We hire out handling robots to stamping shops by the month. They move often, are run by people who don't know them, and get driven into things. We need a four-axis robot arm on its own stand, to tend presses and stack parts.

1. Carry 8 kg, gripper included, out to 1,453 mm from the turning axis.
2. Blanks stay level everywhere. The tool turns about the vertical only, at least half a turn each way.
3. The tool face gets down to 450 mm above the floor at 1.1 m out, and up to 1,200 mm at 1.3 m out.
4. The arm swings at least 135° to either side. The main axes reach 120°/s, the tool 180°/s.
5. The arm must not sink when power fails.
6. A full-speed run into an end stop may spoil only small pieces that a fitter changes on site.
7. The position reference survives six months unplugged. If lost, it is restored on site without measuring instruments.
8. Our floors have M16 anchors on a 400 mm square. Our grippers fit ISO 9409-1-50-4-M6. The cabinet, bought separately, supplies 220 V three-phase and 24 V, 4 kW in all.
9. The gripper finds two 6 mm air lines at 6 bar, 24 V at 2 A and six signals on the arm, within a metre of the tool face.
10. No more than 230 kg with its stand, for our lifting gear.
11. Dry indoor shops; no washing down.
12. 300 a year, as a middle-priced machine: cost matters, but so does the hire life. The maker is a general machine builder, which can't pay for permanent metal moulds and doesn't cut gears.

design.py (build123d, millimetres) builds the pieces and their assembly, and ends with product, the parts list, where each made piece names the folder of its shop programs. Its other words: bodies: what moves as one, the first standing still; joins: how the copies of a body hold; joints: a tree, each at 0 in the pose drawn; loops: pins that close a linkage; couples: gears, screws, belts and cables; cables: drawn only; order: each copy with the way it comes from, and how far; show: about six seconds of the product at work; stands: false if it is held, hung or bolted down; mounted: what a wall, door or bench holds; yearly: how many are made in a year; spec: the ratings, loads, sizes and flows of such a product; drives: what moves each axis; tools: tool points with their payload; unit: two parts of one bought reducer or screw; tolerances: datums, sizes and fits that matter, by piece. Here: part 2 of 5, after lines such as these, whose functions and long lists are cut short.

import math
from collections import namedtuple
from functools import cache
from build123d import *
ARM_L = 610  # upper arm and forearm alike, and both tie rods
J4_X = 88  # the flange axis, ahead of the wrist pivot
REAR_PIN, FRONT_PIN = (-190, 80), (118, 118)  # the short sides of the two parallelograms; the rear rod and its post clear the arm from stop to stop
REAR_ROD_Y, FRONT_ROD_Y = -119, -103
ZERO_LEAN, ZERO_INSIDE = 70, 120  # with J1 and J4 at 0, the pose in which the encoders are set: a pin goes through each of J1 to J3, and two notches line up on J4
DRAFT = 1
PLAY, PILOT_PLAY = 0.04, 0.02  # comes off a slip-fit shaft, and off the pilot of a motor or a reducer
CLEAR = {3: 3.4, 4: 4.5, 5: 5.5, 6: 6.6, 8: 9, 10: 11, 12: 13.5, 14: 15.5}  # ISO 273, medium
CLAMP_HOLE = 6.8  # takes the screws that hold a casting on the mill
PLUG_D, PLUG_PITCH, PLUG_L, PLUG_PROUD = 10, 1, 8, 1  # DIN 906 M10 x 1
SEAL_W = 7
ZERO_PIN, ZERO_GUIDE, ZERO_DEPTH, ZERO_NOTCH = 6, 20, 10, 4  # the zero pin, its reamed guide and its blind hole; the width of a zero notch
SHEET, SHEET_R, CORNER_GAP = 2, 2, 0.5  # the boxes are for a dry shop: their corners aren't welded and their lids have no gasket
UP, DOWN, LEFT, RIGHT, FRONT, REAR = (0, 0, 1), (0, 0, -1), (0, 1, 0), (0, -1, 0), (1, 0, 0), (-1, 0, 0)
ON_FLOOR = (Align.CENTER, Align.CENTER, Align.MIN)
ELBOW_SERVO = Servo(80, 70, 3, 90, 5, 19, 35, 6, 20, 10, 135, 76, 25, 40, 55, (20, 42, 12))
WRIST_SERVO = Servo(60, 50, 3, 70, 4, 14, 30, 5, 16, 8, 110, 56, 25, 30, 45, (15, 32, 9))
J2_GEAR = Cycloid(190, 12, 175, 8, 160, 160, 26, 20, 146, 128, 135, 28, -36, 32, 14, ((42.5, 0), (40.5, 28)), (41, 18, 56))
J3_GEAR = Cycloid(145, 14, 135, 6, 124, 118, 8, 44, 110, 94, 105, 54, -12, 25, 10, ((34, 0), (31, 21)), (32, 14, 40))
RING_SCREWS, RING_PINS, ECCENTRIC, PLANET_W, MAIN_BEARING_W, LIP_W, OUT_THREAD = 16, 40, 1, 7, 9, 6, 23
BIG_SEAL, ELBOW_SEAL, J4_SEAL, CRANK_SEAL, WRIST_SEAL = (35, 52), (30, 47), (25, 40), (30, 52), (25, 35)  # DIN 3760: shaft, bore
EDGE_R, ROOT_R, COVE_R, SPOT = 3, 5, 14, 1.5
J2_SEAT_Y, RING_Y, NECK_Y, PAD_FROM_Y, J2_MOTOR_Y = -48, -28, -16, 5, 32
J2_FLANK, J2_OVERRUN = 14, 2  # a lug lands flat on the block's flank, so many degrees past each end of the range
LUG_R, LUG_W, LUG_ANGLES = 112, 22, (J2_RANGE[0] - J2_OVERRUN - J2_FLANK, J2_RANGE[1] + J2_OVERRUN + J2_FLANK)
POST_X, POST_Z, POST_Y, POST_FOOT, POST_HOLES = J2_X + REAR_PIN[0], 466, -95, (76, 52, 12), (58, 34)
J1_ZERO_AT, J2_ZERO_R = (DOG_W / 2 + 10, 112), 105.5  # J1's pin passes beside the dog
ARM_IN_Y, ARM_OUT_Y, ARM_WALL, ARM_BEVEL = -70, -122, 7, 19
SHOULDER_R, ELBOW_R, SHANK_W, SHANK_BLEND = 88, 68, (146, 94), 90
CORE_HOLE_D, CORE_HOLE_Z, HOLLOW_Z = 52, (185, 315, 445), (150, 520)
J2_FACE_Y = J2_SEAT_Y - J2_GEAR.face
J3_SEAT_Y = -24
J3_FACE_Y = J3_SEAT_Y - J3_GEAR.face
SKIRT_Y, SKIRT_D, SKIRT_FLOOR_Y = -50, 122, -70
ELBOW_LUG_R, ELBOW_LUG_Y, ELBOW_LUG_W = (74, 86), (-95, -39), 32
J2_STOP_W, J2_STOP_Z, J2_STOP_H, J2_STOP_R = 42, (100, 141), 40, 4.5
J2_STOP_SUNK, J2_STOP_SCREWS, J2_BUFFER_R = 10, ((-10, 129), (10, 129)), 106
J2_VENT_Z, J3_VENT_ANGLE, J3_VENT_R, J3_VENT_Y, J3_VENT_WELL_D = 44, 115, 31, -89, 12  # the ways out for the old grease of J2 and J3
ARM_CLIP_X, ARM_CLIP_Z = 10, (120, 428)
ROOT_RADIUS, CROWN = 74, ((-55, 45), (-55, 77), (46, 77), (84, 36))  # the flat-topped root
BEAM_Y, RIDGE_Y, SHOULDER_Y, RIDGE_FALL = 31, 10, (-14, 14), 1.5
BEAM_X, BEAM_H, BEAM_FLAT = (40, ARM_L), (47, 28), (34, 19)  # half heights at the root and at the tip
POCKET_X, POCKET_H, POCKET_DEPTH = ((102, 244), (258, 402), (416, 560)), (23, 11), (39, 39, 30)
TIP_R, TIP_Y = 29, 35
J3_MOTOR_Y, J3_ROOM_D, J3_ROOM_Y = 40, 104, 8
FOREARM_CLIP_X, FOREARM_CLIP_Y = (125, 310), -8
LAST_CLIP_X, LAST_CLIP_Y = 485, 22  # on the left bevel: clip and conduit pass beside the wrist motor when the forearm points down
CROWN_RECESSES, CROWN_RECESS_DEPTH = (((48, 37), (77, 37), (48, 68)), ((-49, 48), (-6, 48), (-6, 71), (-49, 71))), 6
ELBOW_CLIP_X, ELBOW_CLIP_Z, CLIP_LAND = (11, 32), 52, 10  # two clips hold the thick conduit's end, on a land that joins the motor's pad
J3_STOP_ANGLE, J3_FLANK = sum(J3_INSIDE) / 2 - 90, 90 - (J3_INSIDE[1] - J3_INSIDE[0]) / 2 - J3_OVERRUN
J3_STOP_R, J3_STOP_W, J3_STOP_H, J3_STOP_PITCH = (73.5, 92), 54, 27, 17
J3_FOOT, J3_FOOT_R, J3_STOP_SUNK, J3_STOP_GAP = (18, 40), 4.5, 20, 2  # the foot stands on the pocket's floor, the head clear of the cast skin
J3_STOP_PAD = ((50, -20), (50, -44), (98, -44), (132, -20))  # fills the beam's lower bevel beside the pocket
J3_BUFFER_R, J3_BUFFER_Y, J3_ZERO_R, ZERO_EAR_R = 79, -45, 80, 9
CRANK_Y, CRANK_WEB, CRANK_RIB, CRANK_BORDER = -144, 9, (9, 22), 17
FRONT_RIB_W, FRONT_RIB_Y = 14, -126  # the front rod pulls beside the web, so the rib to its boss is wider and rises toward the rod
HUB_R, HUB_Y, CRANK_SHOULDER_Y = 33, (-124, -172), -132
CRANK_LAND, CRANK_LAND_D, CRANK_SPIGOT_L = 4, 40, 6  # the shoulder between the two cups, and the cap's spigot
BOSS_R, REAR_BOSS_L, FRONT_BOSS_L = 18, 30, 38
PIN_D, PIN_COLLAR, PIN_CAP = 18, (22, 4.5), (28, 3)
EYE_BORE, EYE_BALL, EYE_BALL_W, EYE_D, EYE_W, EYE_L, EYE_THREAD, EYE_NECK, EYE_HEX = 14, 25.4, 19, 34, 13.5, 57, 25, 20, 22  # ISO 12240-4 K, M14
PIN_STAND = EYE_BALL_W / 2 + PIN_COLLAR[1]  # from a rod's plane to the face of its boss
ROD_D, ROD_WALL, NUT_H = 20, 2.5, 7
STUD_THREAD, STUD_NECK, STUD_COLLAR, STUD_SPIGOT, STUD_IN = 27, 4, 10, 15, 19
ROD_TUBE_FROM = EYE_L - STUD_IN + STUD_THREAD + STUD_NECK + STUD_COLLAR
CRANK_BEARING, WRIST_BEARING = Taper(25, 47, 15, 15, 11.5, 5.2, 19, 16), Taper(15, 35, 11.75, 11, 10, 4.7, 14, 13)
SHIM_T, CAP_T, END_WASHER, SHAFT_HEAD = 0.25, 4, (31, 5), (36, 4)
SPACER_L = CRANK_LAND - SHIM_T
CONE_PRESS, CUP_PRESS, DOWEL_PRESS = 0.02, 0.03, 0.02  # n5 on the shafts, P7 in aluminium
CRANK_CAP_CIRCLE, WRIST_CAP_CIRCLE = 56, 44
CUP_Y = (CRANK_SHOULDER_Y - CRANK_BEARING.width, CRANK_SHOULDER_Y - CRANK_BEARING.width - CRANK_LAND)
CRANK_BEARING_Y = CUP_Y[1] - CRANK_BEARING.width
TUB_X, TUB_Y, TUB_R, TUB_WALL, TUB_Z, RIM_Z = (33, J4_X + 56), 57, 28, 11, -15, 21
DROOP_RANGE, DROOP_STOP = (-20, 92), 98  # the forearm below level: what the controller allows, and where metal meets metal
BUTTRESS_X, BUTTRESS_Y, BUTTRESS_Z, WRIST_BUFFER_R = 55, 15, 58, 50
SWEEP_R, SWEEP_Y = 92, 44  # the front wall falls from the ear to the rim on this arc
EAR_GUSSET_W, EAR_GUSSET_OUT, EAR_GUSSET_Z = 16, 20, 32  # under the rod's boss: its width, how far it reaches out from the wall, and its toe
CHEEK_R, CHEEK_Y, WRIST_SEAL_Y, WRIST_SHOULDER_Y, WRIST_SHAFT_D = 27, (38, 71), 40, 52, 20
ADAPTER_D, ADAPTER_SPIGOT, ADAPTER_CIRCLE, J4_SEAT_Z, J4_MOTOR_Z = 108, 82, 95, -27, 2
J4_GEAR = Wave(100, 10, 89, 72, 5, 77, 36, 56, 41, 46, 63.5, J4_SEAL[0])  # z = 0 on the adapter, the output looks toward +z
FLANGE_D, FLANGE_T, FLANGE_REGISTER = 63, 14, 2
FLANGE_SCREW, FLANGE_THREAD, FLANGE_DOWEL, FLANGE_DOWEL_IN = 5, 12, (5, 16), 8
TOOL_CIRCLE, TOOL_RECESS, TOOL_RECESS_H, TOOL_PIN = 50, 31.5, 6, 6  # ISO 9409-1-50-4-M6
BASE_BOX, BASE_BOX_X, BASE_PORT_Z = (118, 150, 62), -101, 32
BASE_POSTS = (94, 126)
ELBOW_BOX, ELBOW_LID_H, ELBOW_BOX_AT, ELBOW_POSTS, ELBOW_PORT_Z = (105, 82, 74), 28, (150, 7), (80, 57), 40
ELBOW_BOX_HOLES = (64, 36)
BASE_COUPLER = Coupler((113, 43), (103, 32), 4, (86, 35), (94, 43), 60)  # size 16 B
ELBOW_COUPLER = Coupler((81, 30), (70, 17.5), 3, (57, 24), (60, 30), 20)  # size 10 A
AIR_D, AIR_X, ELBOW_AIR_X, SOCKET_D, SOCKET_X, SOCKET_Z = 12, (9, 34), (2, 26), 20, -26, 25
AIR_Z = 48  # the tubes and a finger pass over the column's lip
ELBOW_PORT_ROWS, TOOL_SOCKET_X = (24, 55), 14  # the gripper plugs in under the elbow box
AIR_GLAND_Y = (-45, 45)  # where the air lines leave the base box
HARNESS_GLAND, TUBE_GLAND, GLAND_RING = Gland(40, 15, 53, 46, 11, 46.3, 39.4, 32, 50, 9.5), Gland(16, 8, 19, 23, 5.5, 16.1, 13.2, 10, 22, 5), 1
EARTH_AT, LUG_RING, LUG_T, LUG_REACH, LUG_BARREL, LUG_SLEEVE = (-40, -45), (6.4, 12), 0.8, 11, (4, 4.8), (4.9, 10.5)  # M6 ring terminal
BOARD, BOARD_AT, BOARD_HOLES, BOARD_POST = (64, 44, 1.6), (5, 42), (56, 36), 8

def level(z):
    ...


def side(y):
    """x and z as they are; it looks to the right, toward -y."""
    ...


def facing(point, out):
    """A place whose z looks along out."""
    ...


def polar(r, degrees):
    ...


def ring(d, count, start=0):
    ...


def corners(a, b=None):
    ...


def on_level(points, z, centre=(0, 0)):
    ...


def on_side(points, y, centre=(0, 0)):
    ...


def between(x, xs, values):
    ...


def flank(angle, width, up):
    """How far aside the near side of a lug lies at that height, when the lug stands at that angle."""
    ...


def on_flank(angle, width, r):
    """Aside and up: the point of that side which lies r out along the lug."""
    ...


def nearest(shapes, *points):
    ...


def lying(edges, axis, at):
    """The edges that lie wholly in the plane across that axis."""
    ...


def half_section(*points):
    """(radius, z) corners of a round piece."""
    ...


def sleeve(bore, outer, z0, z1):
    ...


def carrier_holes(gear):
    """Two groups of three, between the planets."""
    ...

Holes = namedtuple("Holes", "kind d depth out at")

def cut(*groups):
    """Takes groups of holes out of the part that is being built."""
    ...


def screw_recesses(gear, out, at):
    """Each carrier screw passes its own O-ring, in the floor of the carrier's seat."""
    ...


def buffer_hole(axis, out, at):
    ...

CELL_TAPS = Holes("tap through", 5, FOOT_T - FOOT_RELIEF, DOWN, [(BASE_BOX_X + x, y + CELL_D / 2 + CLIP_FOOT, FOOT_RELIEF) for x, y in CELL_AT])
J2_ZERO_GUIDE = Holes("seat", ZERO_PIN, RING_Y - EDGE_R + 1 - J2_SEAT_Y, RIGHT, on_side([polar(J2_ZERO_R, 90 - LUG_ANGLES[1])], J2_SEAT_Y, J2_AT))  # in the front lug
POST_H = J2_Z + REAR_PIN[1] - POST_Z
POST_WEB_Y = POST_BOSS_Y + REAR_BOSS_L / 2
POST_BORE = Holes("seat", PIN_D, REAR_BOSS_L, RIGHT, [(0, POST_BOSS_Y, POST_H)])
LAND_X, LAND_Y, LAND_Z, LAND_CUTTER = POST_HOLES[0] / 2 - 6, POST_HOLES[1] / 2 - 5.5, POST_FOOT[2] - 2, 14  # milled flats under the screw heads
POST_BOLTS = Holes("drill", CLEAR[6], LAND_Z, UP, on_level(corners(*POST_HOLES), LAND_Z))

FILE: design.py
@cache
def post_casting():
    length, width, thick = POST_FOOT
    with BuildPart() as post:
        with BuildSketch(side(POST_WEB_Y)):
            Polygon((-length / 2 + 4, thick - 2), (length / 2 - 4, thick - 2), (BOSS_R - 3, POST_H), (3 - BOSS_R, POST_H), align=None)
        extrude(amount=6, both=True, taper=3 * DRAFT)
        fillet(post.faces().filter_by(Plane.XZ).edges().filter_by(lambda e: e.length > POST_H / 2), EDGE_R)
        with BuildPart() as rib:
            with BuildSketch(level(thick - 2)):
                with Locations((0, 2)):
                    SlotOverall(width - 10, 18, rotation=90)
            with BuildSketch(level(POST_H)):
                with Locations((0, POST_WEB_Y)):
                    SlotOverall(REAR_BOSS_L - 4, 16, rotation=90)
            loft()
        with BuildSketch(side(POST_WEB_Y)):
            with Locations((0, POST_H)):
                Circle(BOSS_R)
        extrude(amount=REAR_BOSS_L / 2, both=True, taper=DRAFT)
        with BuildPart() as foot:
            with BuildSketch(side(POST_WEB_Y)) as middle:
                with Locations((0, thick)):
                    Rectangle(length, thick + 1, align=(Align.CENTER, Align.MAX))
            extrude(middle.sketch, amount=POST_WEB_Y + width / 2, taper=DRAFT)
            extrude(middle.sketch, amount=POST_WEB_Y - width / 2, taper=DRAFT)
            fillet(foot.faces().filter_by(Plane.XZ).edges().filter_by(Axis.Z), 6)
            split(bisect_by=Plane.XY)
        fillet([edge for edge in post.edges() if edge.length > POST_H / 2 and 6 < abs((edge @ 0.5).X) < 10 and abs(abs((edge @ 0.5).Y - POST_WEB_Y) - 6) < 0.01], EDGE_R)
    return post.part


@cache
def make_rod_post():
    with BuildPart() as post:
        add(post_casting())
        for s in (1, -1):
            with BuildSketch(side(s * LAND_Y)):
                with Locations((0, LAND_Z + LAND_CUTTER / 2)), GridLocations(2 * LAND_X + POST_FOOT[0], 0, 2, 1):
                    SlotCenterToCenter(POST_FOOT[0], LAND_CUTTER)
            extrude(amount=-s * POST_FOOT[1] / 2, mode=Mode.SUBTRACT)
        cut(POST_BORE, POST_BOLTS)
    return post.part


# ---------------------------------------------------------------- upper arm: origin on J2
ELBOW_AT = (0, ARM_L)
J2_CARRIER_SEAT = Holes("seat", J2_GEAR.hub, ARM_IN_Y - J2_FACE_Y, LEFT, [(0, ARM_IN_Y, 0)])
J2_OUT_SINKS = Holes("sink", 23, 15.5, RIGHT, on_side(carrier_holes(J2_GEAR), ARM_OUT_Y))
J2_OUT_BOLTS = Holes("drill", CLEAR[J2_GEAR.out_screw], J2_FACE_Y - ARM_OUT_Y, RIGHT, J2_OUT_SINKS.at)
J2_OUT_RECESSES = screw_recesses(J2_GEAR, LEFT, on_side(carrier_holes(J2_GEAR), J2_FACE_Y))
SKIRT_FACE = Holes("sink", 2 * ELBOW_LUG_R[0], ELBOW_LUG_Y[1] - SKIRT_Y, LEFT, [(0, ELBOW_LUG_Y[1], ARM_L)])
SKIRT = Holes("sink", SKIRT_D, SKIRT_Y - SKIRT_FLOOR_Y, LEFT, [(0, SKIRT_Y, ARM_L)])
J3_CARRIER_SEAT = Holes("seat", J3_GEAR.hub, SKIRT_FLOOR_Y - J3_FACE_Y, LEFT, [(0, SKIRT_FLOOR_Y, ARM_L)])
STUB_HEAD_SINK = Holes("sink", SHAFT_HEAD[0] + 2, SHAFT_HEAD[1] + 1, LEFT, [(0, J3_FACE_Y, ARM_L)])
STUB_Y = J3_FACE_Y - STUB_HEAD_SINK.depth
STUB_BORE = Holes("seat", CRANK_SEAL[0], STUB_Y - ARM_OUT_Y, LEFT, [(0, STUB_Y, ARM_L)])
J3_OUT_SINKS = Holes("sink", 18, 14, RIGHT, on_side(carrier_holes(J3_GEAR), ARM_OUT_Y, ELBOW_AT))
J3_OUT_BOLTS = Holes("drill", CLEAR[J3_GEAR.out_screw], J3_FACE_Y - ARM_OUT_Y, RIGHT, J3_OUT_SINKS.at)
J3_OUT_RECESSES = screw_recesses(J3_GEAR, LEFT, on_side(carrier_holes(J3_GEAR), J3_FACE_Y, ELBOW_AT))
J2_STOP_Y = ARM_IN_Y - J2_STOP_SUNK
J2_STOP_TAPS = Holes("tap", 10, 17, LEFT, on_side(J2_STOP_SCREWS, J2_STOP_Y))
ARM_ZERO = Holes("ream", ZERO_PIN, ZERO_DEPTH, LEFT, on_side([polar(J2_ZERO_R, 90 - LUG_ANGLES[1] + ZERO_LEAN)], ARM_IN_Y))
ELBOW_ZERO = Holes("ream", ZERO_PIN, ZERO_DEPTH, LEFT, [(0, ELBOW_LUG_Y[1], ARM_L - J3_ZERO_R)])  # in the lower lug
HUB_WALL = 12  # behind the grease room
J2_VENT = Holes("plug", PLUG_D, HUB_WALL, RIGHT, [(0, ARM_OUT_Y, J2_VENT_Z)])
J3_VENT = Holes("plug", PLUG_D, HUB_WALL, on_side([polar(1, J3_VENT_ANGLE)], 0)[0], on_side([polar(ELBOW_R + 0.2, J3_VENT_ANGLE)], J3_VENT_Y, ELBOW_AT))
J3_VENT_WAY = J3_VENT._replace(kind="drill", d=PLUG_D - PLUG_PITCH, depth=ELBOW_R - J3_VENT_R - 3)
J3_VENT_WELL = Holes("sink", J3_VENT_WELL_D, J3_FACE_Y - J3_VENT_Y + 6, LEFT, on_side([polar(J3_VENT_R, J3_VENT_ANGLE)], J3_FACE_Y, ELBOW_AT))  # over a planet
ARM_CLIP_TAPS = Holes("tap", 6, 12, RIGHT, [(ARM_CLIP_X, ARM_OUT_Y, z) for z in ARM_CLIP_Z])
ARM_VENTS = Holes("drill", CLAMP_HOLE, ARM_WALL, RIGHT, [(-17, ARM_OUT_Y, z) for z in CORE_HOLE_Z])  # under the conduit


def shank(z0, z1, inset=0):
    (a, b) = (between(z, (0, ARM_L), SHANK_W) / 2 - inset for z in (z0, z1))
    return (-a, z0), (a, z0), (b, z1), (-b, z1)


@cache
def arm_hollow():
    with BuildPart() as room:
        with BuildSketch(side(ARM_IN_Y - ARM_WALL)) as outline:
            Polygon(*shank(*HOLLOW_Z, ARM_WALL), align=None)
            fillet(outline.vertices(), 30)
        extrude(amount=ARM_IN_Y - ARM_OUT_Y - 2 * ARM_WALL)
        chamfer(room.edges().group_by(Axis.Y)[0], ARM_BEVEL - 4)
        fillet(room.edges().group_by(Axis.Y)[-1], ROOT_R)
    return room.part


@cache
def arm_skin():
    with BuildPart() as arm:
        with BuildSketch(side(ARM_IN_Y)) as outline:
            Circle(SHOULDER_R)
            with Locations(ELBOW_AT):
                Circle(ELBOW_R + 0.5)
            Polygon(*shank(0, ARM_L), align=None)
            fillet(outline.vertices().filter_by(lambda v: 1 < v.Y < ARM_L - 1), SHANK_BLEND)
        extrude(amount=ARM_IN_Y - ARM_OUT_Y, taper=DRAFT)
        chamfer(arm.edges().group_by(Axis.Y)[0], ARM_BEVEL)
        creases = arm.edges().filter_by(lambda e: abs((e @ 0).Y - (e @ 1).Y) < 0.01 and (e @ 0.5).Y < ARM_IN_Y - 1)
        fillet(creases, 8)
        with BuildSketch(side(ARM_IN_Y)):  # the skirt that covers the elbow reducer
            with Locations(ELBOW_AT):
                Circle(ELBOW_R)
        extrude(amount=ARM_IN_Y - SKIRT_Y, taper=DRAFT)
        with BuildSketch(side(ARM_IN_Y)):  # lugs that stop the forearm
            with Locations((0, ARM_L + ELBOW_LUG_R[1] - 12)):
                RectangleRounded(ELBOW_LUG_W, 24, EDGE_R)
        lug = extrude(amount=ARM_IN_Y - ELBOW_LUG_Y[0], taper=2 * DRAFT)
        extrude(lug.faces().sort_by(Axis.Y)[-1], amount=ELBOW_LUG_Y[1] - ARM_IN_Y, taper=DRAFT)
        with BuildSketch(side(ARM_IN_Y)):
            with Locations((0, ARM_L - ELBOW_LUG_R[1] + 12)):
                RectangleRounded(ELBOW_LUG_W, 24, EDGE_R)
        extrude(amount=ARM_IN_Y - ELBOW_LUG_Y[1], taper=DRAFT)
    return arm.part


@cache
def arm_core():
    """The hollow, the round holes that carry its core, a boss left for the upper clip, and the grease room in the shoulder hub."""
    with BuildPart() as core:
        add(arm_hollow())
        with BuildSketch(side(ARM_IN_Y)):
            with Locations(*[(0, z) for z in CORE_HOLE_Z]):
                Circle(CORE_HOLE_D / 2)
        extrude(amount=ARM_WALL + 1)
        with Locations(facing((ARM_CLIP_X, ARM_OUT_Y + ARM_WALL, ARM_CLIP_Z[1]), LEFT)):
            Cone(10, 8, 12, align=ON_FLOOR, mode=Mode.SUBTRACT)
        with BuildPart() as room:
            with BuildSketch(side(ARM_IN_Y)):
                SlotOverall(J2_GEAR.carrier - 16, 48, rotation=90)
            extrude(amount=ARM_IN_Y - ARM_OUT_Y - HUB_WALL, taper=2 * DRAFT)
            fillet(room.edges().group_by(Axis.Y)[0], ROOT_R)
    return core.part


def j2_stop_outline(low, play=0):
    """Two flanks for the lugs, and above them two straight sides."""
    half, top = J2_STOP_W / 2 + play, J2_STOP_Z[1] + play
    foot, slope = flank(J2_FLANK, LUG_W - 2 * play, low), math.tan(math.radians(J2_FLANK))
    right = [(foot, low), (half, low + (half - foot) / slope), (half, top)]
    with BuildSketch(mode=Mode.PRIVATE) as outline:
        Polygon(*right, *[(-x, z) for x, z in reversed(right)], align=None)
        fillet(outline.vertices().group_by(Axis.Y)[-1], J2_STOP_R + play)
        if play:
            fillet(outline.vertices().group_by(Axis.Y)[0], J2_STOP_R)
    return outline.sketch


def j2_stop_pocket():
    """It runs on past the block's sharp lower corners."""
    return side(J2_STOP_Y) * j2_stop_outline(J2_STOP_Z[0] - J2_STOP_R, PLAY)


@cache
def make_upper_arm():
    with BuildPart() as arm:
        add(arm_skin())
        add(arm_core(), mode=Mode.SUBTRACT)
        extrude(j2_stop_pocket(), amount=J2_STOP_SUNK, dir=LEFT, mode=Mode.SUBTRACT)
        cut(J2_CARRIER_SEAT, J2_OUT_SINKS, J2_OUT_BOLTS, J2_OUT_RECESSES, J2_VENT, J2_STOP_TAPS, ARM_ZERO, ARM_CLIP_TAPS, ARM_VENTS)
        cut(SKIRT_FACE, SKIRT, J3_CARRIER_SEAT, STUB_HEAD_SINK, STUB_BORE, J3_OUT_SINKS, J3_OUT_BOLTS, J3_OUT_RECESSES, J3_VENT_WELL, J3_VENT_WAY, J3_VENT, ELBOW_ZERO)
    return arm.part


J2_STOP_SINKS = Holes("sink", 17, 15, LEFT, on_side(J2_STOP_SCREWS, ARM_IN_Y + J2_STOP_H))
J2_STOP_BOLTS = Holes("drill", CLEAR[10], J2_STOP_H + J2_STOP_SUNK, LEFT, J2_STOP_SINKS.at)
J2_BUFFER_AT, J2_BUFFER_OUT = on_flank(J2_FLANK, LUG_W, J2_BUFFER_R), polar(1, -J2_FLANK)
J2_BUFFERS = [buffer_hole("J2", (s * J2_BUFFER_OUT[0], 0, J2_BUFFER_OUT[1]), (s * J2_BUFFER_AT[0], J2_SEAT_Y + J2_ZERO_GUIDE.depth / 2, J2_BUFFER_AT[1])) for s in (1, -1)]


@cache
def make_j2_stop_block():
    """Drawn where it sits on the arm."""
    with BuildPart() as block:
        extrude(side(J2_STOP_Y) * j2_stop_outline(J2_STOP_Z[0]), amount=J2_STOP_BOLTS.depth, dir=LEFT)
        cut(J2_STOP_SINKS, J2_STOP_BOLTS, *J2_BUFFERS)
    return block.part


J3_STOP_Y, J3_FOOT_X, J3_FOOT_H = J3_STOP_SUNK - BEAM_Y, J3_STOP_R[1] - J3_FOOT[0] / 2, J3_STOP_SUNK + J3_STOP_GAP
J3_STOP_SEAT = facing((0, J3_STOP_Y, 0), RIGHT) * Rot(0, 0, -J3_STOP_ANGLE)  # on the forearm: the block has its origin on J3, level with its sole
J3_STOP_SINKS = Holes("sink", 14, 9, UP, [(J3_FOOT_X, s * J3_STOP_PITCH / 2, J3_STOP_SUNK + J3_STOP_H) for s in (1, -1)])
J3_STOP_BOLTS = Holes("drill", CLEAR[8], J3_STOP_SUNK + J3_STOP_H, UP, J3_STOP_SINKS.at)
J3_BUFFER_AT, J3_BUFFER_OUT = on_flank(J3_FLANK, ELBOW_LUG_W, J3_BUFFER_R), polar(1, -J3_FLANK)
J3_BUFFERS = [buffer_hole("J3", (J3_BUFFER_OUT[1], s * J3_BUFFER_OUT[0], 0), (J3_BUFFER_AT[1], s * J3_BUFFER_AT[0], J3_STOP_Y - J3_BUFFER_Y)) for s in (1, -1)]


def j3_stop_foot(play=0):
    with BuildSketch(mode=Mode.PRIVATE) as foot:
        with Locations((J3_FOOT_X, 0)):
            RectangleRounded(J3_FOOT[0] + 2 * play, J3_FOOT[1] + 2 * play, J3_FOOT_R + play)
    return foot.sketch


@cache
def make_j3_stop_block():
    """Its ends flare, so that the arm's lugs land flat."""
    half, outer = J3_STOP_W / 2, J3_STOP_R[1]
    toe, rear = on_flank(J3_FLANK, ELBOW_LUG_W, ELBOW_R)
    knee = rear + (half - toe) / math.tan(math.radians(J3_FLANK))
    with BuildPart() as block:
        extrude(j3_stop_foot(), amount=J3_FOOT_H)
        with BuildSketch(level(J3_FOOT_H)):
            Polygon((rear, -toe), (knee, -half), (outer, -half), (outer, half), (knee, half), (rear, toe), align=None)
            Circle(J3_STOP_R[0], mode=Mode.SUBTRACT)
        extrude(amount=J3_STOP_H - J3_STOP_GAP)
        cut(J3_STOP_SINKS, J3_STOP_BOLTS, *J3_BUFFERS)
    return block.part


# ---------------------------------------------------------------- forearm: origin on J3
BEAM_SLOPE = (BEAM_H[0] - BEAM_H[1]) / (BEAM_X[1] - BEAM_X[0])
BACK = tuple(Vector(BEAM_SLOPE, -math.tan(math.radians(RIDGE_FALL)), 1).normalized())  # square to the beam's back


def on_back(x, y):
    return x, y, between(x, BEAM_X, BEAM_H) - (RIDGE_Y - y) * math.tan(math.radians(RIDGE_FALL))


def on_bevel(x, y):
    """A point of the beam's upper left bevel, and the way square to it."""
    def height(along, across):
        return between(across, (SHOULDER_Y[1], BEAM_Y), (on_back(along, 2 * RIDGE_Y - SHOULDER_Y[1])[2], between(along, BEAM_X, BEAM_FLAT)))

    return (x, y, height(x, y)), tuple(Vector(height(x, y) - height(x + 1, y), height(x, y) - height(x, y + 1), 1).normalized())


J3_FLANGE_FACE = Holes("sink", 2 * ROOT_RADIUS + 6, BEAM_Y + J3_SEAT_Y, RIGHT, [(0, -BEAM_Y, 0)])
J3_CASE_SEAT = Holes("seat", J3_GEAR.pilot, J3_GEAR.back + 1, RIGHT, [(0, J3_SEAT_Y, 0)])
J3_RING_TAPS = Holes("tap", J3_GEAR.screw, 14, RIGHT, on_side(ring(J3_GEAR.circle, RING_SCREWS), J3_SEAT_Y))
J3_MOTOR_SEAT = Holes("seat", ELBOW_SERVO.pilot, ELBOW_SERVO.pilot_h + 1, LEFT, [(0, J3_MOTOR_Y, 0)])
J3_SEAL_SEAT = Holes("seat", ELBOW_SEAL[1], SEAL_W + 0.5, LEFT, [(0, J3_MOTOR_Y - J3_MOTOR_SEAT.depth, 0)])
J3_THROUGH = Holes("sink", ELBOW_SEAL[0] + 8, J3_MOTOR_Y - J3_ROOM_Y, LEFT, J3_MOTOR_SEAT.at)
J3_MOTOR_TAPS = Holes("tap", ELBOW_SERVO.screw, 12, LEFT, on_side(ring(ELBOW_SERVO.circle, 4, 45), J3_MOTOR_Y))
J3_PLUGS = [Holes("plug", PLUG_D, r - J3_ROOM_D / 2 + 2, out, [(0, J3_ROOM_Y - PLUG_D / 2 - 0.5, out[2] * r)]) for out, r in ((UP, CROWN[1][1]), (DOWN, ROOT_RADIUS))]
TIP_BORE = Holes("seat", WRIST_SHAFT_D, 2 * TIP_Y, RIGHT, [(ARM_L, -TIP_Y, 0)])
TIP_SET_TAP = Holes("tap through", 8, TIP_R - WRIST_SHAFT_D / 2 + 1, DOWN, [(ARM_L, 0, -TIP_R)])
FOREARM_CLIP_TAPS = Holes("tap", 5, 10, BACK, [on_back(x, FOREARM_CLIP_Y) for x in FOREARM_CLIP_X])
LAST_CLIP_AT, BEVEL = on_bevel(LAST_CLIP_X, LAST_CLIP_Y)
LAST_CLIP_TAP = FOREARM_CLIP_TAPS._replace(out=BEVEL, at=[LAST_CLIP_AT])
ELBOW_CLIP_TAPS = Holes("tap", 6, 16, LEFT, [(x, J3_MOTOR_Y, ELBOW_CLIP_Z) for x in ELBOW_CLIP_X])
J3_STOP_TAPS = Holes("tap", 8, 20, RIGHT, [tuple((J3_STOP_SEAT * Pos(x, y)).position) for x, y, _ in J3_STOP_BOLTS.at])
J3_ZERO_AT = polar(J3_ZERO_R, -ZERO_INSIDE)
J3_ZERO_GUIDE = Holes("seat", ZERO_PIN, RIDGE_Y - J3_SEAT_Y, RIGHT, on_side([J3_ZERO_AT], J3_SEAT_Y))
ELBOW_BOX_TAPS = Holes("tap", 5, 12, LEFT, on_side(corners(*ELBOW_BOX_HOLES), BEAM_Y, ELBOW_BOX_AT))
WEB_HOLES = Holes("drill", CLAMP_HOLE, 2 * BEAM_Y - POCKET_DEPTH[2], LEFT, [(x, BEAM_Y, 0) for x in (222, 330, 440, 470)])


def beam_section(x):
    high, flat = between(x, BEAM_X, BEAM_H), between(x, BEAM_X, BEAM_FLAT)
    fall = math.tan(math.radians(RIDGE_FALL))
    top = [(BEAM_Y, flat), (SHOULDER_Y[1], high - (SHOULDER_Y[1] - RIDGE_Y) * fall), (RIDGE_Y, high), (SHOULDER_Y[0], high - (RIDGE_Y - SHOULDER_Y[0]) * fall), (-BEAM_Y, flat)]
    with BuildSketch(Plane.YZ.offset(x)) as section:
        Polygon(*top, *[(y, -z) for y, z in reversed(top)], align=None)
        fillet(section.vertices().filter_by(lambda v: abs(v.X - RIDGE_Y) > 0.1), ROOT_R)
    return section.sketch

@cache
def forearm_casting():
    with BuildPart() as forearm:
        loft([beam_section(x) for x in BEAM_X], ruled=True)
        with BuildPart() as pad:
            with BuildSketch(side(SHOULDER_Y[0])) as plan:
                Polygon(*J3_STOP_PAD, align=None)
                fillet(nearest(plan.vertices(), J3_STOP_PAD[2]), COVE_R)
            extrude(amount=BEAM_Y + SHOULDER_Y[0] - 0.5, taper=DRAFT)
            fillet(pad.edges().group_by(Axis.Y)[0], EDGE_R)
        for (x0, x1), depth in zip(POCKET_X, POCKET_DEPTH):
            h0, h1 = (between(x, (POCKET_X[0][0], POCKET_X[-1][1]), POCKET_H) for x in (x0, x1))
            with BuildPart(mode=Mode.SUBTRACT) as pocket:
                with BuildSketch(side(-BEAM_Y)) as mouth:
                    Polygon((x0, -h0), (x1, -h1), (x1, h1), (x0, h0), align=None)
                    fillet(mouth.vertices(), 6)
                extrude(amount=-depth, taper=2 * DRAFT)
                fillet(pocket.edges().group_by(Axis.Y)[-1], EDGE_R)
        with BuildPart() as root:
            with BuildSketch(side(RIDGE_Y)) as outline:
                Circle(ROOT_RADIUS)
                Polygon(*reversed(CROWN), (0, 0), (CROWN[-1][0], -CROWN[-1][1]), align=None)
                fillet(nearest(outline.vertices(), *CROWN[1:3]), 8)
            extrude(outline.sketch, amount=RIDGE_Y - J3_SEAT_Y, taper=DRAFT)
            extrude(outline.sketch, amount=RIDGE_Y - BEAM_Y, taper=DRAFT)
            with BuildSketch(side(RIDGE_Y)) as ear:  # for the zero pin
                with Locations(Pos(*J3_ZERO_AT) * Rot(0, 0, -45 - ZERO_INSIDE) * Pos(ZERO_EAR_R, ZERO_EAR_R)):
                    RectangleRounded(5 * ZERO_EAR_R, 5 * ZERO_EAR_R, ZERO_EAR_R, align=(Align.MAX, Align.MAX))
            extrude(ear.sketch, amount=RIDGE_Y - J3_SEAT_Y, taper=DRAFT)
        with BuildSketch(side(BEAM_Y)) as land:  # for the motor and the conduit's clips
            half, rear = ELBOW_SERVO.frame / 2 + 1.5, ELBOW_CLIP_X[0] - CLIP_LAND
            Polygon((-half, -half), (half, -half), (half, ELBOW_CLIP_Z + CLIP_LAND), (rear, ELBOW_CLIP_Z + CLIP_LAND), (rear, half), (-half, half), align=None)
            fillet(land.vertices(), 8)
        extrude(amount=BEAM_Y - J3_MOTOR_Y, taper=3 * DRAFT)
        fillet(forearm.edges(Select.LAST).group_by(Axis.Y)[0], EDGE_R)
        with BuildPart(mode=Mode.SUBTRACT) as recesses:  # leave a rim round the crown's left face
            with BuildSketch(side(BEAM_Y)) as mouths:
                for points in CROWN_RECESSES:
                    Polygon(*points, align=None)
                fillet(mouths.vertices(), EDGE_R + 1)
            extrude(amount=CROWN_RECESS_DEPTH, taper=3 * DRAFT)
            fillet(lying(recesses.edges(), "y", BEAM_Y - CROWN_RECESS_DEPTH), EDGE_R - 0.5)
        with BuildPart():
            with BuildSketch(side(RIDGE_Y)) as tip:
                with Locations((ARM_L, 0)):
                    Circle(TIP_R)
            extrude(tip.sketch, amount=RIDGE_Y + TIP_Y, taper=DRAFT)
            extrude(tip.sketch, amount=RIDGE_Y - TIP_Y, taper=DRAFT)
        fillet(forearm.edges(Select.NEW), EDGE_R)
        with BuildPart(mode=Mode.SUBTRACT) as room:  # behind the elbow reducer
            with BuildSketch(side(-BEAM_Y)):
                Circle(J3_ROOM_D / 2 + 1)
            extrude(amount=-BEAM_Y - J3_ROOM_Y, taper=2 * DRAFT)
            fillet(room.edges().filter_by(GeomType.CIRCLE).sort_by(Axis.Y)[-1], EDGE_R)
    return forearm.part


@cache
def make_forearm():
    with BuildPart() as forearm:
        add(forearm_casting())
        extrude(J3_STOP_SEAT * j3_stop_foot(PLAY), amount=J3_FOOT_H, dir=RIGHT, mode=Mode.SUBTRACT)
        cut(J3_FLANGE_FACE, J3_CASE_SEAT, J3_RING_TAPS, J3_STOP_TAPS, J3_MOTOR_SEAT, J3_SEAL_SEAT, J3_THROUGH, J3_MOTOR_TAPS, *J3_PLUGS)
        cut(TIP_BORE, TIP_SET_TAP, ELBOW_CLIP_TAPS, FOREARM_CLIP_TAPS, LAST_CLIP_TAP, J3_ZERO_GUIDE, ELBOW_BOX_TAPS, WEB_HOLES)
    return forearm.part


# ---------------------------------------------------------------- bell crank: origin on J3
REAR_BOSS_Y, FRONT_BOSS_Y = REAR_ROD_Y - PIN_STAND, FRONT_ROD_Y - PIN_STAND
CRANK_BORE = Holes("seat", CRANK_BEARING.outer - CUP_PRESS, CUP_Y[1] - HUB_Y[1], RIGHT, [(0, HUB_Y[1], 0)])
CRANK_WAIST = Holes("sink", CRANK_LAND_D, CRANK_LAND, RIGHT, [(0, CUP_Y[1], 0)])
CRANK_SEAL_BORE = Holes("seat", CRANK_SEAL[1], SEAL_W + 0.5, LEFT, [(0, HUB_Y[0], 0)])
CRANK_INNER_BORE = Holes("seat", CRANK_BORE.d, HUB_Y[0] - CRANK_SEAL_BORE.depth - CUP_Y[0], LEFT, [(0, HUB_Y[0] - CRANK_SEAL_BORE.depth, 0)])
CRANK_CAP_TAPS = Holes("tap", 4, 10, RIGHT, on_side(ring(CRANK_CAP_CIRCLE, 6, 40), HUB_Y[1]))
CRANK_REAR_BORE = Holes("seat", PIN_D, REAR_BOSS_L, LEFT, on_side([REAR_PIN], REAR_BOSS_Y))
CRANK_FRONT_BORE = Holes("seat", PIN_D, FRONT_BOSS_L, LEFT, on_side([FRONT_PIN], FRONT_BOSS_Y))
BAR_ANGLE = math.degrees(math.atan2(FRONT_PIN[1] - REAR_PIN[1], FRONT_PIN[0] - REAR_PIN[0]))
BAR_RISE = 5  # the top bar's rib lies outside the line of the pins
WEB_DROP = (10, 17)  # the web's lower edges run into the bosses, this far under the rear and the front pin


@cache
def crank_casting():
    rise = Vector(polar(BAR_RISE, BAR_ANGLE + 90))
    rear, front, hub = Vector(REAR_PIN), Vector(FRONT_PIN), Vector(0, 0)
    with BuildPart() as crank:
        with BuildSketch(side(CRANK_Y)) as web:
            Polygon(rear + rise, rear - Vector(0, WEB_DROP[0]), (-8, -20), (14, -12), front - Vector(0, WEB_DROP[1]), front + rise, align=None)
            with BuildSketch(mode=Mode.SUBTRACT) as window:
                Polygon(rear, hub, front, align=None)
                offset(amount=-CRANK_BORDER, kind=Kind.INTERSECTION)
                fillet(window.vertices(), 6)
        extrude(amount=CRANK_WEB / 2, both=True)
        outward = CRANK_RIB[1] / 2 - 0.5
        for a, b, width, inward in ((rear + rise, front + rise, CRANK_RIB[0], outward), (hub, rear, CRANK_RIB[0], outward), (hub, front, FRONT_RIB_W, FRONT_RIB_Y - CRANK_Y)):
            with BuildPart() as rib:
                with BuildSketch(side(CRANK_Y)) as plan:
                    SlotCenterPoint((a + b) / 2, b, width)
                extrude(plan.sketch, amount=outward, taper=3 * DRAFT)
                extrude(plan.sketch, amount=-inward, taper=3 * DRAFT)
                fillet(rib.faces().filter_by(Plane.XZ).edges(), 2.5)
        for at, radius, y0, y1 in (((0, 0), HUB_R, *HUB_Y), (REAR_PIN, BOSS_R, REAR_BOSS_Y, REAR_BOSS_Y - REAR_BOSS_L), (FRONT_PIN, BOSS_R, FRONT_BOSS_Y, FRONT_BOSS_Y - FRONT_BOSS_L)):
            with BuildSketch(side(CRANK_Y)) as boss:
                with Locations(at):
                    Circle(radius)
            extrude(boss.sketch, amount=CRANK_Y - y0, taper=DRAFT)
            extrude(boss.sketch, amount=CRANK_Y - y1, taper=DRAFT)
        webs = [face for face in crank.faces().filter_by(Plane.XZ) if abs(abs(face.center().Y - CRANK_Y) - CRANK_WEB / 2) < 0.01]
        fillet([edge for face in webs for edge in face.edges().filter_by(GeomType.LINE) if edge.length > 60], 2.5)
    return crank.part


@cache
def make_bell_crank():
    with BuildPart() as crank:
        add(crank_casting())
        cut(CRANK_BORE, CRANK_WAIST, CRANK_SEAL_BORE, CRANK_INNER_BORE, CRANK_CAP_TAPS, CRANK_REAR_BORE, CRANK_FRONT_BORE)
    return crank.part


# ---------------------------------------------------------------- wrist bracket: origin on the wrist pivot
EAR_Y = FRONT_ROD_Y + PIN_STAND
CHEEK_BORES = [Holes("seat", WRIST_BEARING.outer - CUP_PRESS, CHEEK_Y[1] - CHEEK_Y[0] + 1, out, [(0, out[1] * CHEEK_Y[1], 0)]) for out in (RIGHT, LEFT)]
CHEEK_TAPS = [Holes("tap", 3, 8, out, on_side(ring(WRIST_CAP_CIRCLE, 3, 90), out[1] * CHEEK_Y[1])) for out in (RIGHT, LEFT)]
EAR_BORE = Holes("seat", PIN_D, FRONT_BOSS_L, RIGHT, on_side([FRONT_PIN], EAR_Y))
EAR_SPOT = Holes("sink", PIN_CAP[0] + 2, 6, LEFT, on_side([FRONT_PIN], EAR_Y + FRONT_BOSS_L + 6))
ADAPTER_SEAT = Holes("seat", ADAPTER_SPIGOT, J4_MOTOR_Z + 1 - TUB_Z, DOWN, [(J4_X, 0, TUB_Z)])  # through the floor, and on under the buttress
ADAPTER_TAPS = Holes("tap", 5, 10, DOWN, on_level(ring(ADAPTER_CIRCLE, 4, 45), TUB_Z, (J4_X, 0)))
BUTTRESS_FACE = Plane(Rot(0, DROOP_STOP, 0) * Pos(-ARM_L, 0, 0) * facing(on_back(ARM_L - WRIST_BUFFER_R, 0), tuple(-Vector(BACK))))  # where the forearm's back lands
WRIST_BUFFER = buffer_hole("Wrist", tuple(BUTTRESS_FACE.z_dir), tuple(BUTTRESS_FACE.origin))


def tub_plan(x0, inset):
    with BuildSketch() as plan:
        Polygon((x0, inset - TUB_Y), (TUB_X[1] - inset, inset - TUB_Y), (TUB_X[1] - inset, TUB_Y - inset), (x0, TUB_Y - inset), align=None)
        fillet(plan.vertices().group_by(Axis.X)[-1], TUB_R - inset)
        if inset:
            fillet(plan.vertices().group_by(Axis.X)[0], 8)
    return plan.sketch


@cache
def wrist_casting():
    top = FRONT_PIN[1] + 8
    slope = [(0, CHEEK_R - 3), (FRONT_PIN[0] - 10, top)]  # the ear's upper edge
    with BuildPart() as wrist:
        extrude(tub_plan(0, 0), amount=top, taper=DRAFT)
        extrude(tub_plan(0, 0), amount=TUB_Z + 1, taper=DRAFT)
        with BuildPart(mode=Mode.SUBTRACT) as tub:
            extrude(tub_plan(TUB_X[0] + 8, TUB_WALL), amount=top, taper=-DRAFT)
            fillet(lying(tub.edges(), "z", 0), EDGE_R)
        with BuildSketch(Plane.YZ):
            with Locations((SWEEP_Y, RIM_Z + SWEEP_R)):
                Circle(SWEEP_R)
                Rectangle(2 * SWEEP_R, SWEEP_R, align=(Align.CENTER, Align.MIN))
                Rectangle(SWEEP_R, 2 * SWEEP_R, align=(Align.MIN, Align.CENTER))
        extrude(amount=TUB_X[1], mode=Mode.SUBTRACT)
        with BuildSketch(Plane.YZ):  # the rear wall ends at the rim
            with Locations((TUB_WALL - TUB_Y - 2, RIM_Z)):
                Rectangle(2 * TUB_Y, top, align=(Align.MIN, Align.MIN))
        extrude(amount=TUB_X[0] + 18, mode=Mode.SUBTRACT)
        with BuildPart() as buttress:  # from the ear to the middle of the rear wall
            with BuildSketch():
                with Locations((BUTTRESS_X, BUTTRESS_Y)):
                    Rectangle(BUTTRESS_X - TUB_X[0], BUTTRESS_Y + TUB_Y - EDGE_R, align=(Align.MAX, Align.MAX))
            extrude(amount=BUTTRESS_Z, taper=DRAFT)
            split(bisect_by=BUTTRESS_FACE, keep=Keep.BOTTOM)
            fillet(buttress.faces().sort_by(Axis.X)[-1].edges().filter_by(lambda e: (e @ 0.5).Z > 1), EDGE_R)
        with BuildSketch(side(0)):
            Polygon(*slope, (slope[1][0], top + 1), (-1, top + 1), (-1, slope[0][1]), align=None)
        extrude(amount=TUB_Y, both=True, mode=Mode.SUBTRACT)
        with BuildPart() as bead:  # stiffens the ear's edge
            with BuildSketch(side(TUB_WALL - TUB_Y - 4)):
                a, b = Vector(slope[0]) + Vector(4, -4), Vector(slope[1]) + Vector(2, -6)
                SlotCenterPoint((a + b) / 2, b, 14)
            extrude(amount=12)
            fillet(bead.edges().group_by(Axis.Y)[0], EDGE_R)
        for s in (1, -1):
            with BuildSketch(side(s * CHEEK_Y[0])):
                Circle(CHEEK_R)
            extrude(amount=s * (CHEEK_Y[0] - CHEEK_Y[1]))
        with BuildSketch(mode=Mode.PRIVATE) as fork:  # room for the forearm's tip
            RectangleRounded(2 * TUB_X[0], 2 * CHEEK_Y[0], EDGE_R)
        extrude(fork.sketch, amount=top, taper=-DRAFT, mode=Mode.SUBTRACT)
        extrude(fork.sketch, amount=-CHEEK_R - 1, taper=-DRAFT, mode=Mode.SUBTRACT)
        with BuildSketch(Plane.XY.offset(FRONT_PIN[1])):  # the rod's boss, with a nose toward the eye
            with Locations((FRONT_PIN[0], EAR_Y)):
                Polygon((0, 0), (BOSS_R - 4, 0), (BOSS_R + 1, 12), (BOSS_R + 1, FRONT_BOSS_L), (0, FRONT_BOSS_L), align=None)
        revolve(axis=Axis((FRONT_PIN[0], 0, FRONT_PIN[1]), LEFT))
        with BuildSketch(Plane.YZ.offset(FRONT_PIN[0] - 4)):
            Polygon((4 - TUB_Y, EAR_GUSSET_Z), (4 - TUB_Y, FRONT_PIN[1] - 10), (-TUB_Y - EAR_GUSSET_OUT, FRONT_PIN[1] - 10), align=None)
        extrude(amount=EAR_GUSSET_W / 2, both=True)
        with BuildSketch():  # the rib ahead of the left cheek
            Polygon((CHEEK_R - 6, TUB_Y - 2), (J4_X - 10, TUB_Y - 2), (CHEEK_R - 6, CHEEK_Y[1] - 3), align=None)
        extrude(amount=8, both=True, taper=3 * DRAFT)
        with Locations((J4_X, 0, TUB_Z)):
            Cylinder(ADAPTER_D / 2, 1, align=ON_FLOOR)
    return wrist.part


@cache
def make_wrist_bracket():
    with BuildPart() as wrist:
        add(wrist_casting())
        cut(*CHEEK_BORES, *CHEEK_TAPS, EAR_BORE, EAR_SPOT, ADAPTER_SEAT, ADAPTER_TAPS, WRIST_BUFFER)
    return wrist.part


# ---------------------------------------------------------------- turned pieces: each stands on z
BREAK, LIP_LEAD = 0.5, 1  # chamfers on ends that go into a seat, and through a seal's lip


def chamfered(points, *at, size=BREAK):
    """A half section with the listed corners broken."""
    with BuildSketch(Plane.XZ) as section:
        Polygon(*points, align=None)
        chamfer(nearest(section.vertices(), *[points[k] for k in at]), size)
    return section.sketch


STUB_SHOULDER = STUB_Y - CRANK_SHOULDER_Y  # from under the head
STUB_L = STUB_Y - CRANK_BEARING_Y - 0.5
STUB_PRESS = 0.05  # in an H6 bore; the shaft goes in chilled
STUB_TAP = Holes("tap", 8, 18, UP, [(0, 0, STUB_L)])
STUB_RECESS = Holes("sink", 12, SHAFT_HEAD[1], DOWN, [(0, 0, -SHAFT_HEAD[1])])  # clears the screw in the end of J3's input gear


@cache
def make_crank_shaft():
    head, seat, journal = SHAFT_HEAD[0] / 2, (CRANK_SEAL[0] + STUB_PRESS) / 2, (CRANK_BEARING.bore + CONE_PRESS) / 2
    with BuildPart() as shaft:
        profile = [(0, -SHAFT_HEAD[1]), (head, -SHAFT_HEAD[1]), (head, 0), (seat, 0), (seat, STUB_SHOULDER), (journal, STUB_SHOULDER), (journal, STUB_L), (0, STUB_L)]
        revolve(chamfered(profile, 1, 4, 6), Axis.Z)
        cut(STUB_TAP, STUB_RECESS)
    return shaft.part


@cache
def make_bearing_spacer():
    with BuildPart() as spacer:
        revolve(sleeve(CRANK_BEARING.bore + 0.2, END_WASHER[0], 0, SPACER_L), Axis.Z)
    return spacer.part


COUNTERSINK = 18  # for ISO 10642 M8


@cache
def make_end_washer():
    r, h, hole = END_WASHER[0] / 2, END_WASHER[1], CLEAR[8] / 2
    with BuildPart() as washer:
        revolve(half_section((hole, 0), (r, 0), (r, h), (COUNTERSINK / 2, h), (hole, h - COUNTERSINK / 2 + hole)), Axis.Z)
    return washer.part


WRIST_SPIGOT_L = CHEEK_Y[1] - WRIST_SHOULDER_Y - WRIST_BEARING.width - SHIM_T
CRANK_CAP_BOLTS = Holes("drill", CLEAR[4], CAP_T, DOWN, on_level(ring(CRANK_CAP_CIRCLE, 6, -40), -CAP_T))
WRIST_CAP_BOLTS = Holes("drill", CLEAR[3], CAP_T, DOWN, on_level(ring(WRIST_CAP_CIRCLE, 3, -90), -CAP_T))


def pivot_cap(radius, bearing, spigot_l, bolts):
    """The spigot centres the cap. In the wrist it also presses the bearing's outer ring through a shim."""
    spigot, hollow = (bearing.outer - 2 * PLAY) / 2, bearing.outer / 2 - 3.5
    with BuildPart() as cap:
        profile = [(0, -CAP_T), (radius, -CAP_T), (radius, 0), (spigot, 0), (spigot, spigot_l), (hollow, spigot_l), (hollow, 0), (0, 0)]
        revolve(chamfered(profile, 1, 4), Axis.Z)
        cut(bolts)
    return cap.part


@cache
def make_crank_cap():
    return pivot_cap(HUB_R, CRANK_BEARING, CRANK_SPIGOT_L, CRANK_CAP_BOLTS)


@cache
def make_wrist_cap():
    return pivot_cap(CHEEK_R - 0.5, WRIST_BEARING, WRIST_SPIGOT_L, WRIST_CAP_BOLTS)


WRIST_SHAFT_END = WRIST_SHOULDER_Y + WRIST_BEARING.cone_w
SHAFT_FLAT, SET_SCREW_L = (12, 1), 20  # the flat for the set screw: length, depth


WRIST_BODY_END = 0.5 - WRIST_SHOULDER_Y  # short of the left cone, which bears on the sleeve


@cache
def make_wrist_shaft():
    """Pressed in as far as its collar. The caps' preload holds the forearm between this collar and the sleeve; the seals run on both."""
    body, collar, journal = (WRIST_SHAFT_D + CUP_PRESS) / 2, WRIST_SEAL[0] / 2, (WRIST_BEARING.bore + CONE_PRESS) / 2
    profile = [(0, -WRIST_SHAFT_END), (journal, -WRIST_SHAFT_END), (journal, WRIST_BODY_END), (body, WRIST_BODY_END), (body, TIP_Y), (collar, TIP_Y),
               (collar, WRIST_SHOULDER_Y), (journal, WRIST_SHOULDER_Y), (journal, WRIST_SHAFT_END), (0, WRIST_SHAFT_END)]
    with BuildPart() as shaft:
        with BuildSketch(Plane.XZ) as section:
            Polygon(*profile, align=None)
            chamfer(nearest(section.vertices(), profile[1], profile[3], profile[8]), BREAK)
            chamfer(nearest(section.vertices(), profile[6]), LIP_LEAD)
        revolve(axis=Axis.Z)
        with Locations((0, -WRIST_SHAFT_D / 2, 0)):
            Box(WRIST_SHAFT_D, 2 * SHAFT_FLAT[1], SHAFT_FLAT[0], mode=Mode.SUBTRACT)
    return shaft.part


@cache
def make_wrist_sleeve():
    bore, r, length = (WRIST_SHAFT_D + CUP_PRESS + PLAY) / 2, WRIST_SEAL[0] / 2, WRIST_SHOULDER_Y - TIP_Y
    with BuildPart() as ring_piece:
        revolve(chamfered([(bore, 0), (r, 0), (r, length), (bore, length)], 2, size=LIP_LEAD), Axis.Z)
    return ring_piece.part


PIN_END = PIN_COLLAR[1] + EYE_BALL_W - 0.5


def pin_taps(boss_l):
    return [Holes("tap", 10, 15.5, UP, [(0, 0, PIN_END)]), Holes("tap", 10, 16.5, DOWN, [(0, 0, 1 - boss_l)])]


def rod_pin(boss_l):
    """z = 0 on the boss's face. A screw at each end draws the collar to the boss and the ball to the collar."""
    seat, collar, journal = (PIN_D - PLAY / 2) / 2, PIN_COLLAR[0] / 2, (EYE_BORE - PLAY / 2) / 2
    with BuildPart() as pin:
        profile = [(0, 1 - boss_l), (seat, 1 - boss_l), (seat, 0), (collar, 0), (collar, PIN_COLLAR[1]), (journal, PIN_COLLAR[1]), (journal, PIN_END), (0, PIN_END)]
        revolve(chamfered(profile, 1, 4, 6), Axis.Z)
        cut(*pin_taps(boss_l))
    return pin.part


@cache
def make_rear_rod_pin():
    return rod_pin(REAR_BOSS_L)


@cache
def make_front_rod_pin():
    return rod_pin(FRONT_BOSS_L)


@cache
def make_pin_cap():
    r, h, hole = PIN_CAP[0] / 2, PIN_CAP[1], CLEAR[10] / 2
    with BuildPart() as cap:
        revolve(chamfered([(hole, 0), (r, 0), (r, h), (hole, h)], 2), Axis.Z)
    return cap.part


@cache
def make_rod_tube():
    with BuildPart() as tube:
        revolve(sleeve(ROD_D - 2 * ROD_WALL, ROD_D, 0, ARM_L - 2 * ROD_TUBE_FROM), Axis.Z)
    return tube.part


STUD_END = STUD_COLLAR + STUD_NECK + STUD_THREAD
STUD_RELIEF_D = 11


@cache
def make_rod_stud():
    """z = 0 on the tube's end. M14, right-hand at one end of a rod and left-hand at the other."""
    spigot, neck, thread = ROD_D / 2 - ROD_WALL - 0.1, STUD_RELIEF_D / 2, EYE_BORE / 2
    with BuildPart() as stud:
        profile = [(0, -STUD_SPIGOT), (spigot, -STUD_SPIGOT), (spigot, 0), (ROD_D / 2, 0), (ROD_D / 2, STUD_COLLAR), (neck, STUD_COLLAR),
                   (neck, STUD_COLLAR + STUD_NECK), (thread, STUD_COLLAR + STUD_NECK), (thread, STUD_END), (0, STUD_END)]
        revolve(chamfered(profile, 1, 4, 8, size=1.5), Axis.Z)
    return stud.part


# The adapter and the tool flange have z as the wrist has it, and stand on the J4 axis.
J4_CASE_SEAT = Holes("seat", J4_GEAR.pilot, J4_GEAR.pilot_h + 1, DOWN, [(0, 0, J4_SEAT_Z)])
J4_ROOM = Holes("sink", J4_SEAL[0] + 10, J4_MOTOR_Z - J4_SEAT_Z, DOWN, J4_CASE_SEAT.at)
J4_MOTOR_SEAT = Holes("seat", WRIST_SERVO.pilot, WRIST_SERVO.pilot_h + 1, UP, [(0, 0, J4_MOTOR_Z)])
J4_SEAL_SEAT = Holes("seat", J4_SEAL[1], SEAL_W + 0.5, UP, [(0, 0, J4_MOTOR_Z - J4_MOTOR_SEAT.depth)])
J4_MOTOR_TAPS = Holes("tap", WRIST_SERVO.screw, 10, UP, on_level(ring(WRIST_SERVO.circle, 4, 45), J4_MOTOR_Z))
J4_RING_TAPS = Holes("tap through", 4, TUB_Z - J4_SEAT_Z, DOWN, on_level(ring(J4_GEAR.circle, 8, 22.5), J4_SEAT_Z))
ADAPTER_SINKS = Holes("sink", 9.5, 5.5, DOWN, on_level(ring(ADAPTER_CIRCLE, 4, 45), J4_SEAT_Z))
ADAPTER_BOLTS = Holes("drill", CLEAR[5], TUB_Z - J4_SEAT_Z, DOWN, ADAPTER_SINKS.at)
ADAPTER_NOTCH = Holes("sink", ZERO_NOTCH, TUB_Z - J4_SEAT_Z - 4, DOWN, [(-ADAPTER_D / 2, 0, J4_SEAT_Z)])


@cache
def make_motor_adapter():
    rim, spigot = ADAPTER_D / 2, (ADAPTER_SPIGOT - PLAY) / 2
    with BuildPart() as adapter:
        revolve(chamfered([(0, J4_SEAT_Z), (rim, J4_SEAT_Z), (rim, TUB_Z), (spigot, TUB_Z), (spigot, J4_MOTOR_Z), (0, J4_MOTOR_Z)], 1, 4), Axis.Z)
        cut(J4_CASE_SEAT, J4_ROOM, J4_MOTOR_SEAT, J4_SEAL_SEAT, J4_MOTOR_TAPS, J4_RING_TAPS, ADAPTER_SINKS, ADAPTER_BOLTS, ADAPTER_NOTCH)
    return adapter.part


FLANGE_SEAT = Holes("seat", J4_GEAR.output, FLANGE_REGISTER, UP, [(0, 0, FLANGE_T)])
TOOL_SEAT = Holes("seat", TOOL_RECESS, TOOL_RECESS_H, DOWN, [(0, 0, 0)])
FLANGE_EYE = Holes("sink", 20, FLANGE_T, DOWN, TOOL_SEAT.at)
TOOL_TAPS = Holes("tap through", 6, FLANGE_T, DOWN, on_level(ring(TOOL_CIRCLE, 4, 45), 0))
TOOL_DOWEL = Holes("ream", TOOL_PIN, 7, DOWN, [(TOOL_CIRCLE / 2, 0, 0)])
FLANGE_SINKS = Holes("sink", 9, 5.5, DOWN, on_level(ring(J4_GEAR.out_circle, 8, 22.5), 0))
FLANGE_BOLTS = Holes("drill", CLEAR[FLANGE_SCREW], FLANGE_T - FLANGE_REGISTER, DOWN, FLANGE_SINKS.at)
FLANGE_DOWEL_BORE = Holes("seat", FLANGE_DOWEL[0] + PILOT_PLAY, FLANGE_BOLTS.depth, DOWN, [(-J4_GEAR.out_circle / 2, 0, 0)])
FLANGE_NOTCH = Holes("sink", ZERO_NOTCH, 5, DOWN, [(-FLANGE_D / 2, 0, 0)])


@cache
def make_tool_flange():
    with BuildPart() as flange:  # tool face at z = 0: ISO 9409-1-50-4-M6
        revolve(chamfered([(0, 0), (FLANGE_D / 2, 0), (FLANGE_D / 2, FLANGE_T), (0, FLANGE_T)], 1, 2), Axis.Z)
        cut(FLANGE_SEAT, TOOL_SEAT, FLANGE_EYE, TOOL_TAPS, TOOL_DOWEL, FLANGE_SINKS, FLANGE_BOLTS, FLANGE_DOWEL_BORE, FLANGE_NOTCH)
    return flange.part


# ---------------------------------------------------------------- sheet pieces
# A box is a tray that stands on z = 0. Openings: (wall, place along it, height, diameter or (length, height)).
Opening = namedtuple("Opening", "wall along z size")
CLINCH = {3: 4.2, 4: 7.2}  # holes for self-clinching standoffs
CLINCH_NUT, CLINCH_SHANK = {3: (4.2, 6.3, 1.5), 4: (5.4, 7.9, 2)}, 0.9  # self-clinching nuts: hole, body, height


def on_wall(box, wall, along, z):
    return (wall[0] * box[0] / 2, along, z) if wall[0] else (along, wall[1] * box[1] / 2, z)


def nut_holes(window, coupler):
    return [Opening(window.wall, window.along + u, window.z + v, CLINCH_NUT[coupler.screw][0]) for u, v in corners(*coupler.holes)]


def channel(plane, width, height):
    with BuildSketch(plane) as u:
        Rectangle(width, height, align=(Align.CENTER, Align.MIN))
        fillet(u.vertices().group_by(Axis.Y)[0], SHEET_R + SHEET)
        with BuildSketch(mode=Mode.SUBTRACT) as inside:
            with Locations((0, SHEET)):
                Rectangle(width - 2 * SHEET, height, align=(Align.CENTER, Align.MIN))
            fillet(inside.vertices().group_by(Axis.Y)[0], SHEET_R)
    return u.sketch


def tray(box, floor_holes, openings=()):
    """Four walls folded up; above the bends the end walls close the corners."""
    (length, width, height), bend = box, SHEET_R + SHEET
    with BuildPart() as part:
        extrude(channel(Plane.XZ, length, height), amount=width / 2 - bend, both=True)
        extrude(channel(Plane.YZ, width, height), amount=length / 2 - bend, both=True)
        with BuildSketch(level(bend + 1)):
            with GridLocations(length - SHEET, 0, 2, 1):
                Rectangle(SHEET, width)
            with GridLocations(0, width - SHEET, 1, 2):
                Rectangle(length - 2 * (SHEET + CORNER_GAP), SHEET)
        extrude(amount=height - bend - 1)
        for wall, along, z, size in openings:
            with BuildSketch(Plane(facing(on_wall(box, wall, along, z), wall))):
                RectangleRounded(*size, SHEET) if isinstance(size, tuple) else Circle(size / 2)
            extrude(amount=-SHEET, mode=Mode.SUBTRACT)
        cut(*[Holes("drill", d, SHEET, DOWN, on_level(points, 0)) for d, points in floor_holes])
    return part.part


BASE_FLOOR = [(CLEAR[4], corners(*BASE_POSTS)), (CLINCH[3], [(BOARD_AT[0] + u, BOARD_AT[1] + v) for u, v in corners(*BOARD_HOLES)]),
              (CLEAR[5], [(x - BASE_BOX_X, y) for x, y, _ in CELL_TAPS.at]), (CLEAR[6], [EARTH_AT])]
BASE_OPENINGS = [Opening(REAR, 0, BASE_PORT_Z, BASE_COUPLER.window), Opening(FRONT, 0, BASE_PORT_Z, HARNESS_GLAND.d + 0.2),
                 Opening(RIGHT, SOCKET_X, SOCKET_Z, SOCKET_D + 0.4), *[Opening(RIGHT, x, AIR_Z, AIR_D + 0.4) for x in AIR_X],
                 *[Opening(FRONT, y, BASE_PORT_Z, TUBE_GLAND.d + 0.2) for y in AIR_GLAND_Y]]
BASE_NUT_HOLES = nut_holes(BASE_OPENINGS[0], BASE_COUPLER)
# The elbow box lies with its floor on the forearm's left side: its y looks down.
ELBOW_FLOOR = [(CLEAR[5], corners(*ELBOW_BOX_HOLES)), (CLINCH[4], corners(*ELBOW_POSTS))]
ELBOW_OPENINGS = [Opening(RIGHT, 0, ELBOW_PORT_Z, ELBOW_COUPLER.window), *[Opening(REAR, 0, z, TUBE_GLAND.d + 0.2) for z in ELBOW_PORT_ROWS],
                  *[Opening(LEFT, x, ELBOW_PORT_ROWS[1], AIR_D + 0.4) for x in ELBOW_AIR_X], Opening(LEFT, TOOL_SOCKET_X, ELBOW_PORT_ROWS[0], SOCKET_D + 0.4)]
ELBOW_NUT_HOLES = nut_holes(ELBOW_OPENINGS[0], ELBOW_COUPLER)
ELBOW_LID, ELBOW_LID_FLOOR = (*ELBOW_BOX[:2], ELBOW_LID_H), [(CLEAR[4], corners(*ELBOW_POSTS))]


@cache
def make_base_box():
    return tray(BASE_BOX, BASE_FLOOR, BASE_OPENINGS + BASE_NUT_HOLES)


@cache
def make_base_box_lid():
    with BuildPart() as lid:
        with BuildSketch():
            RectangleRounded(*BASE_BOX[:2], SHEET)
            with Locations(*corners(*BASE_POSTS)):
                Circle(CLEAR[4] / 2, mode=Mode.SUBTRACT)
        extrude(amount=SHEET)
    return lid.part


@cache
def make_elbow_box():
    return tray(ELBOW_BOX, ELBOW_FLOOR, ELBOW_OPENINGS + ELBOW_NUT_HOLES)


@cache
def make_elbow_box_lid():
    return tray(ELBOW_LID, ELBOW_LID_FLOOR)
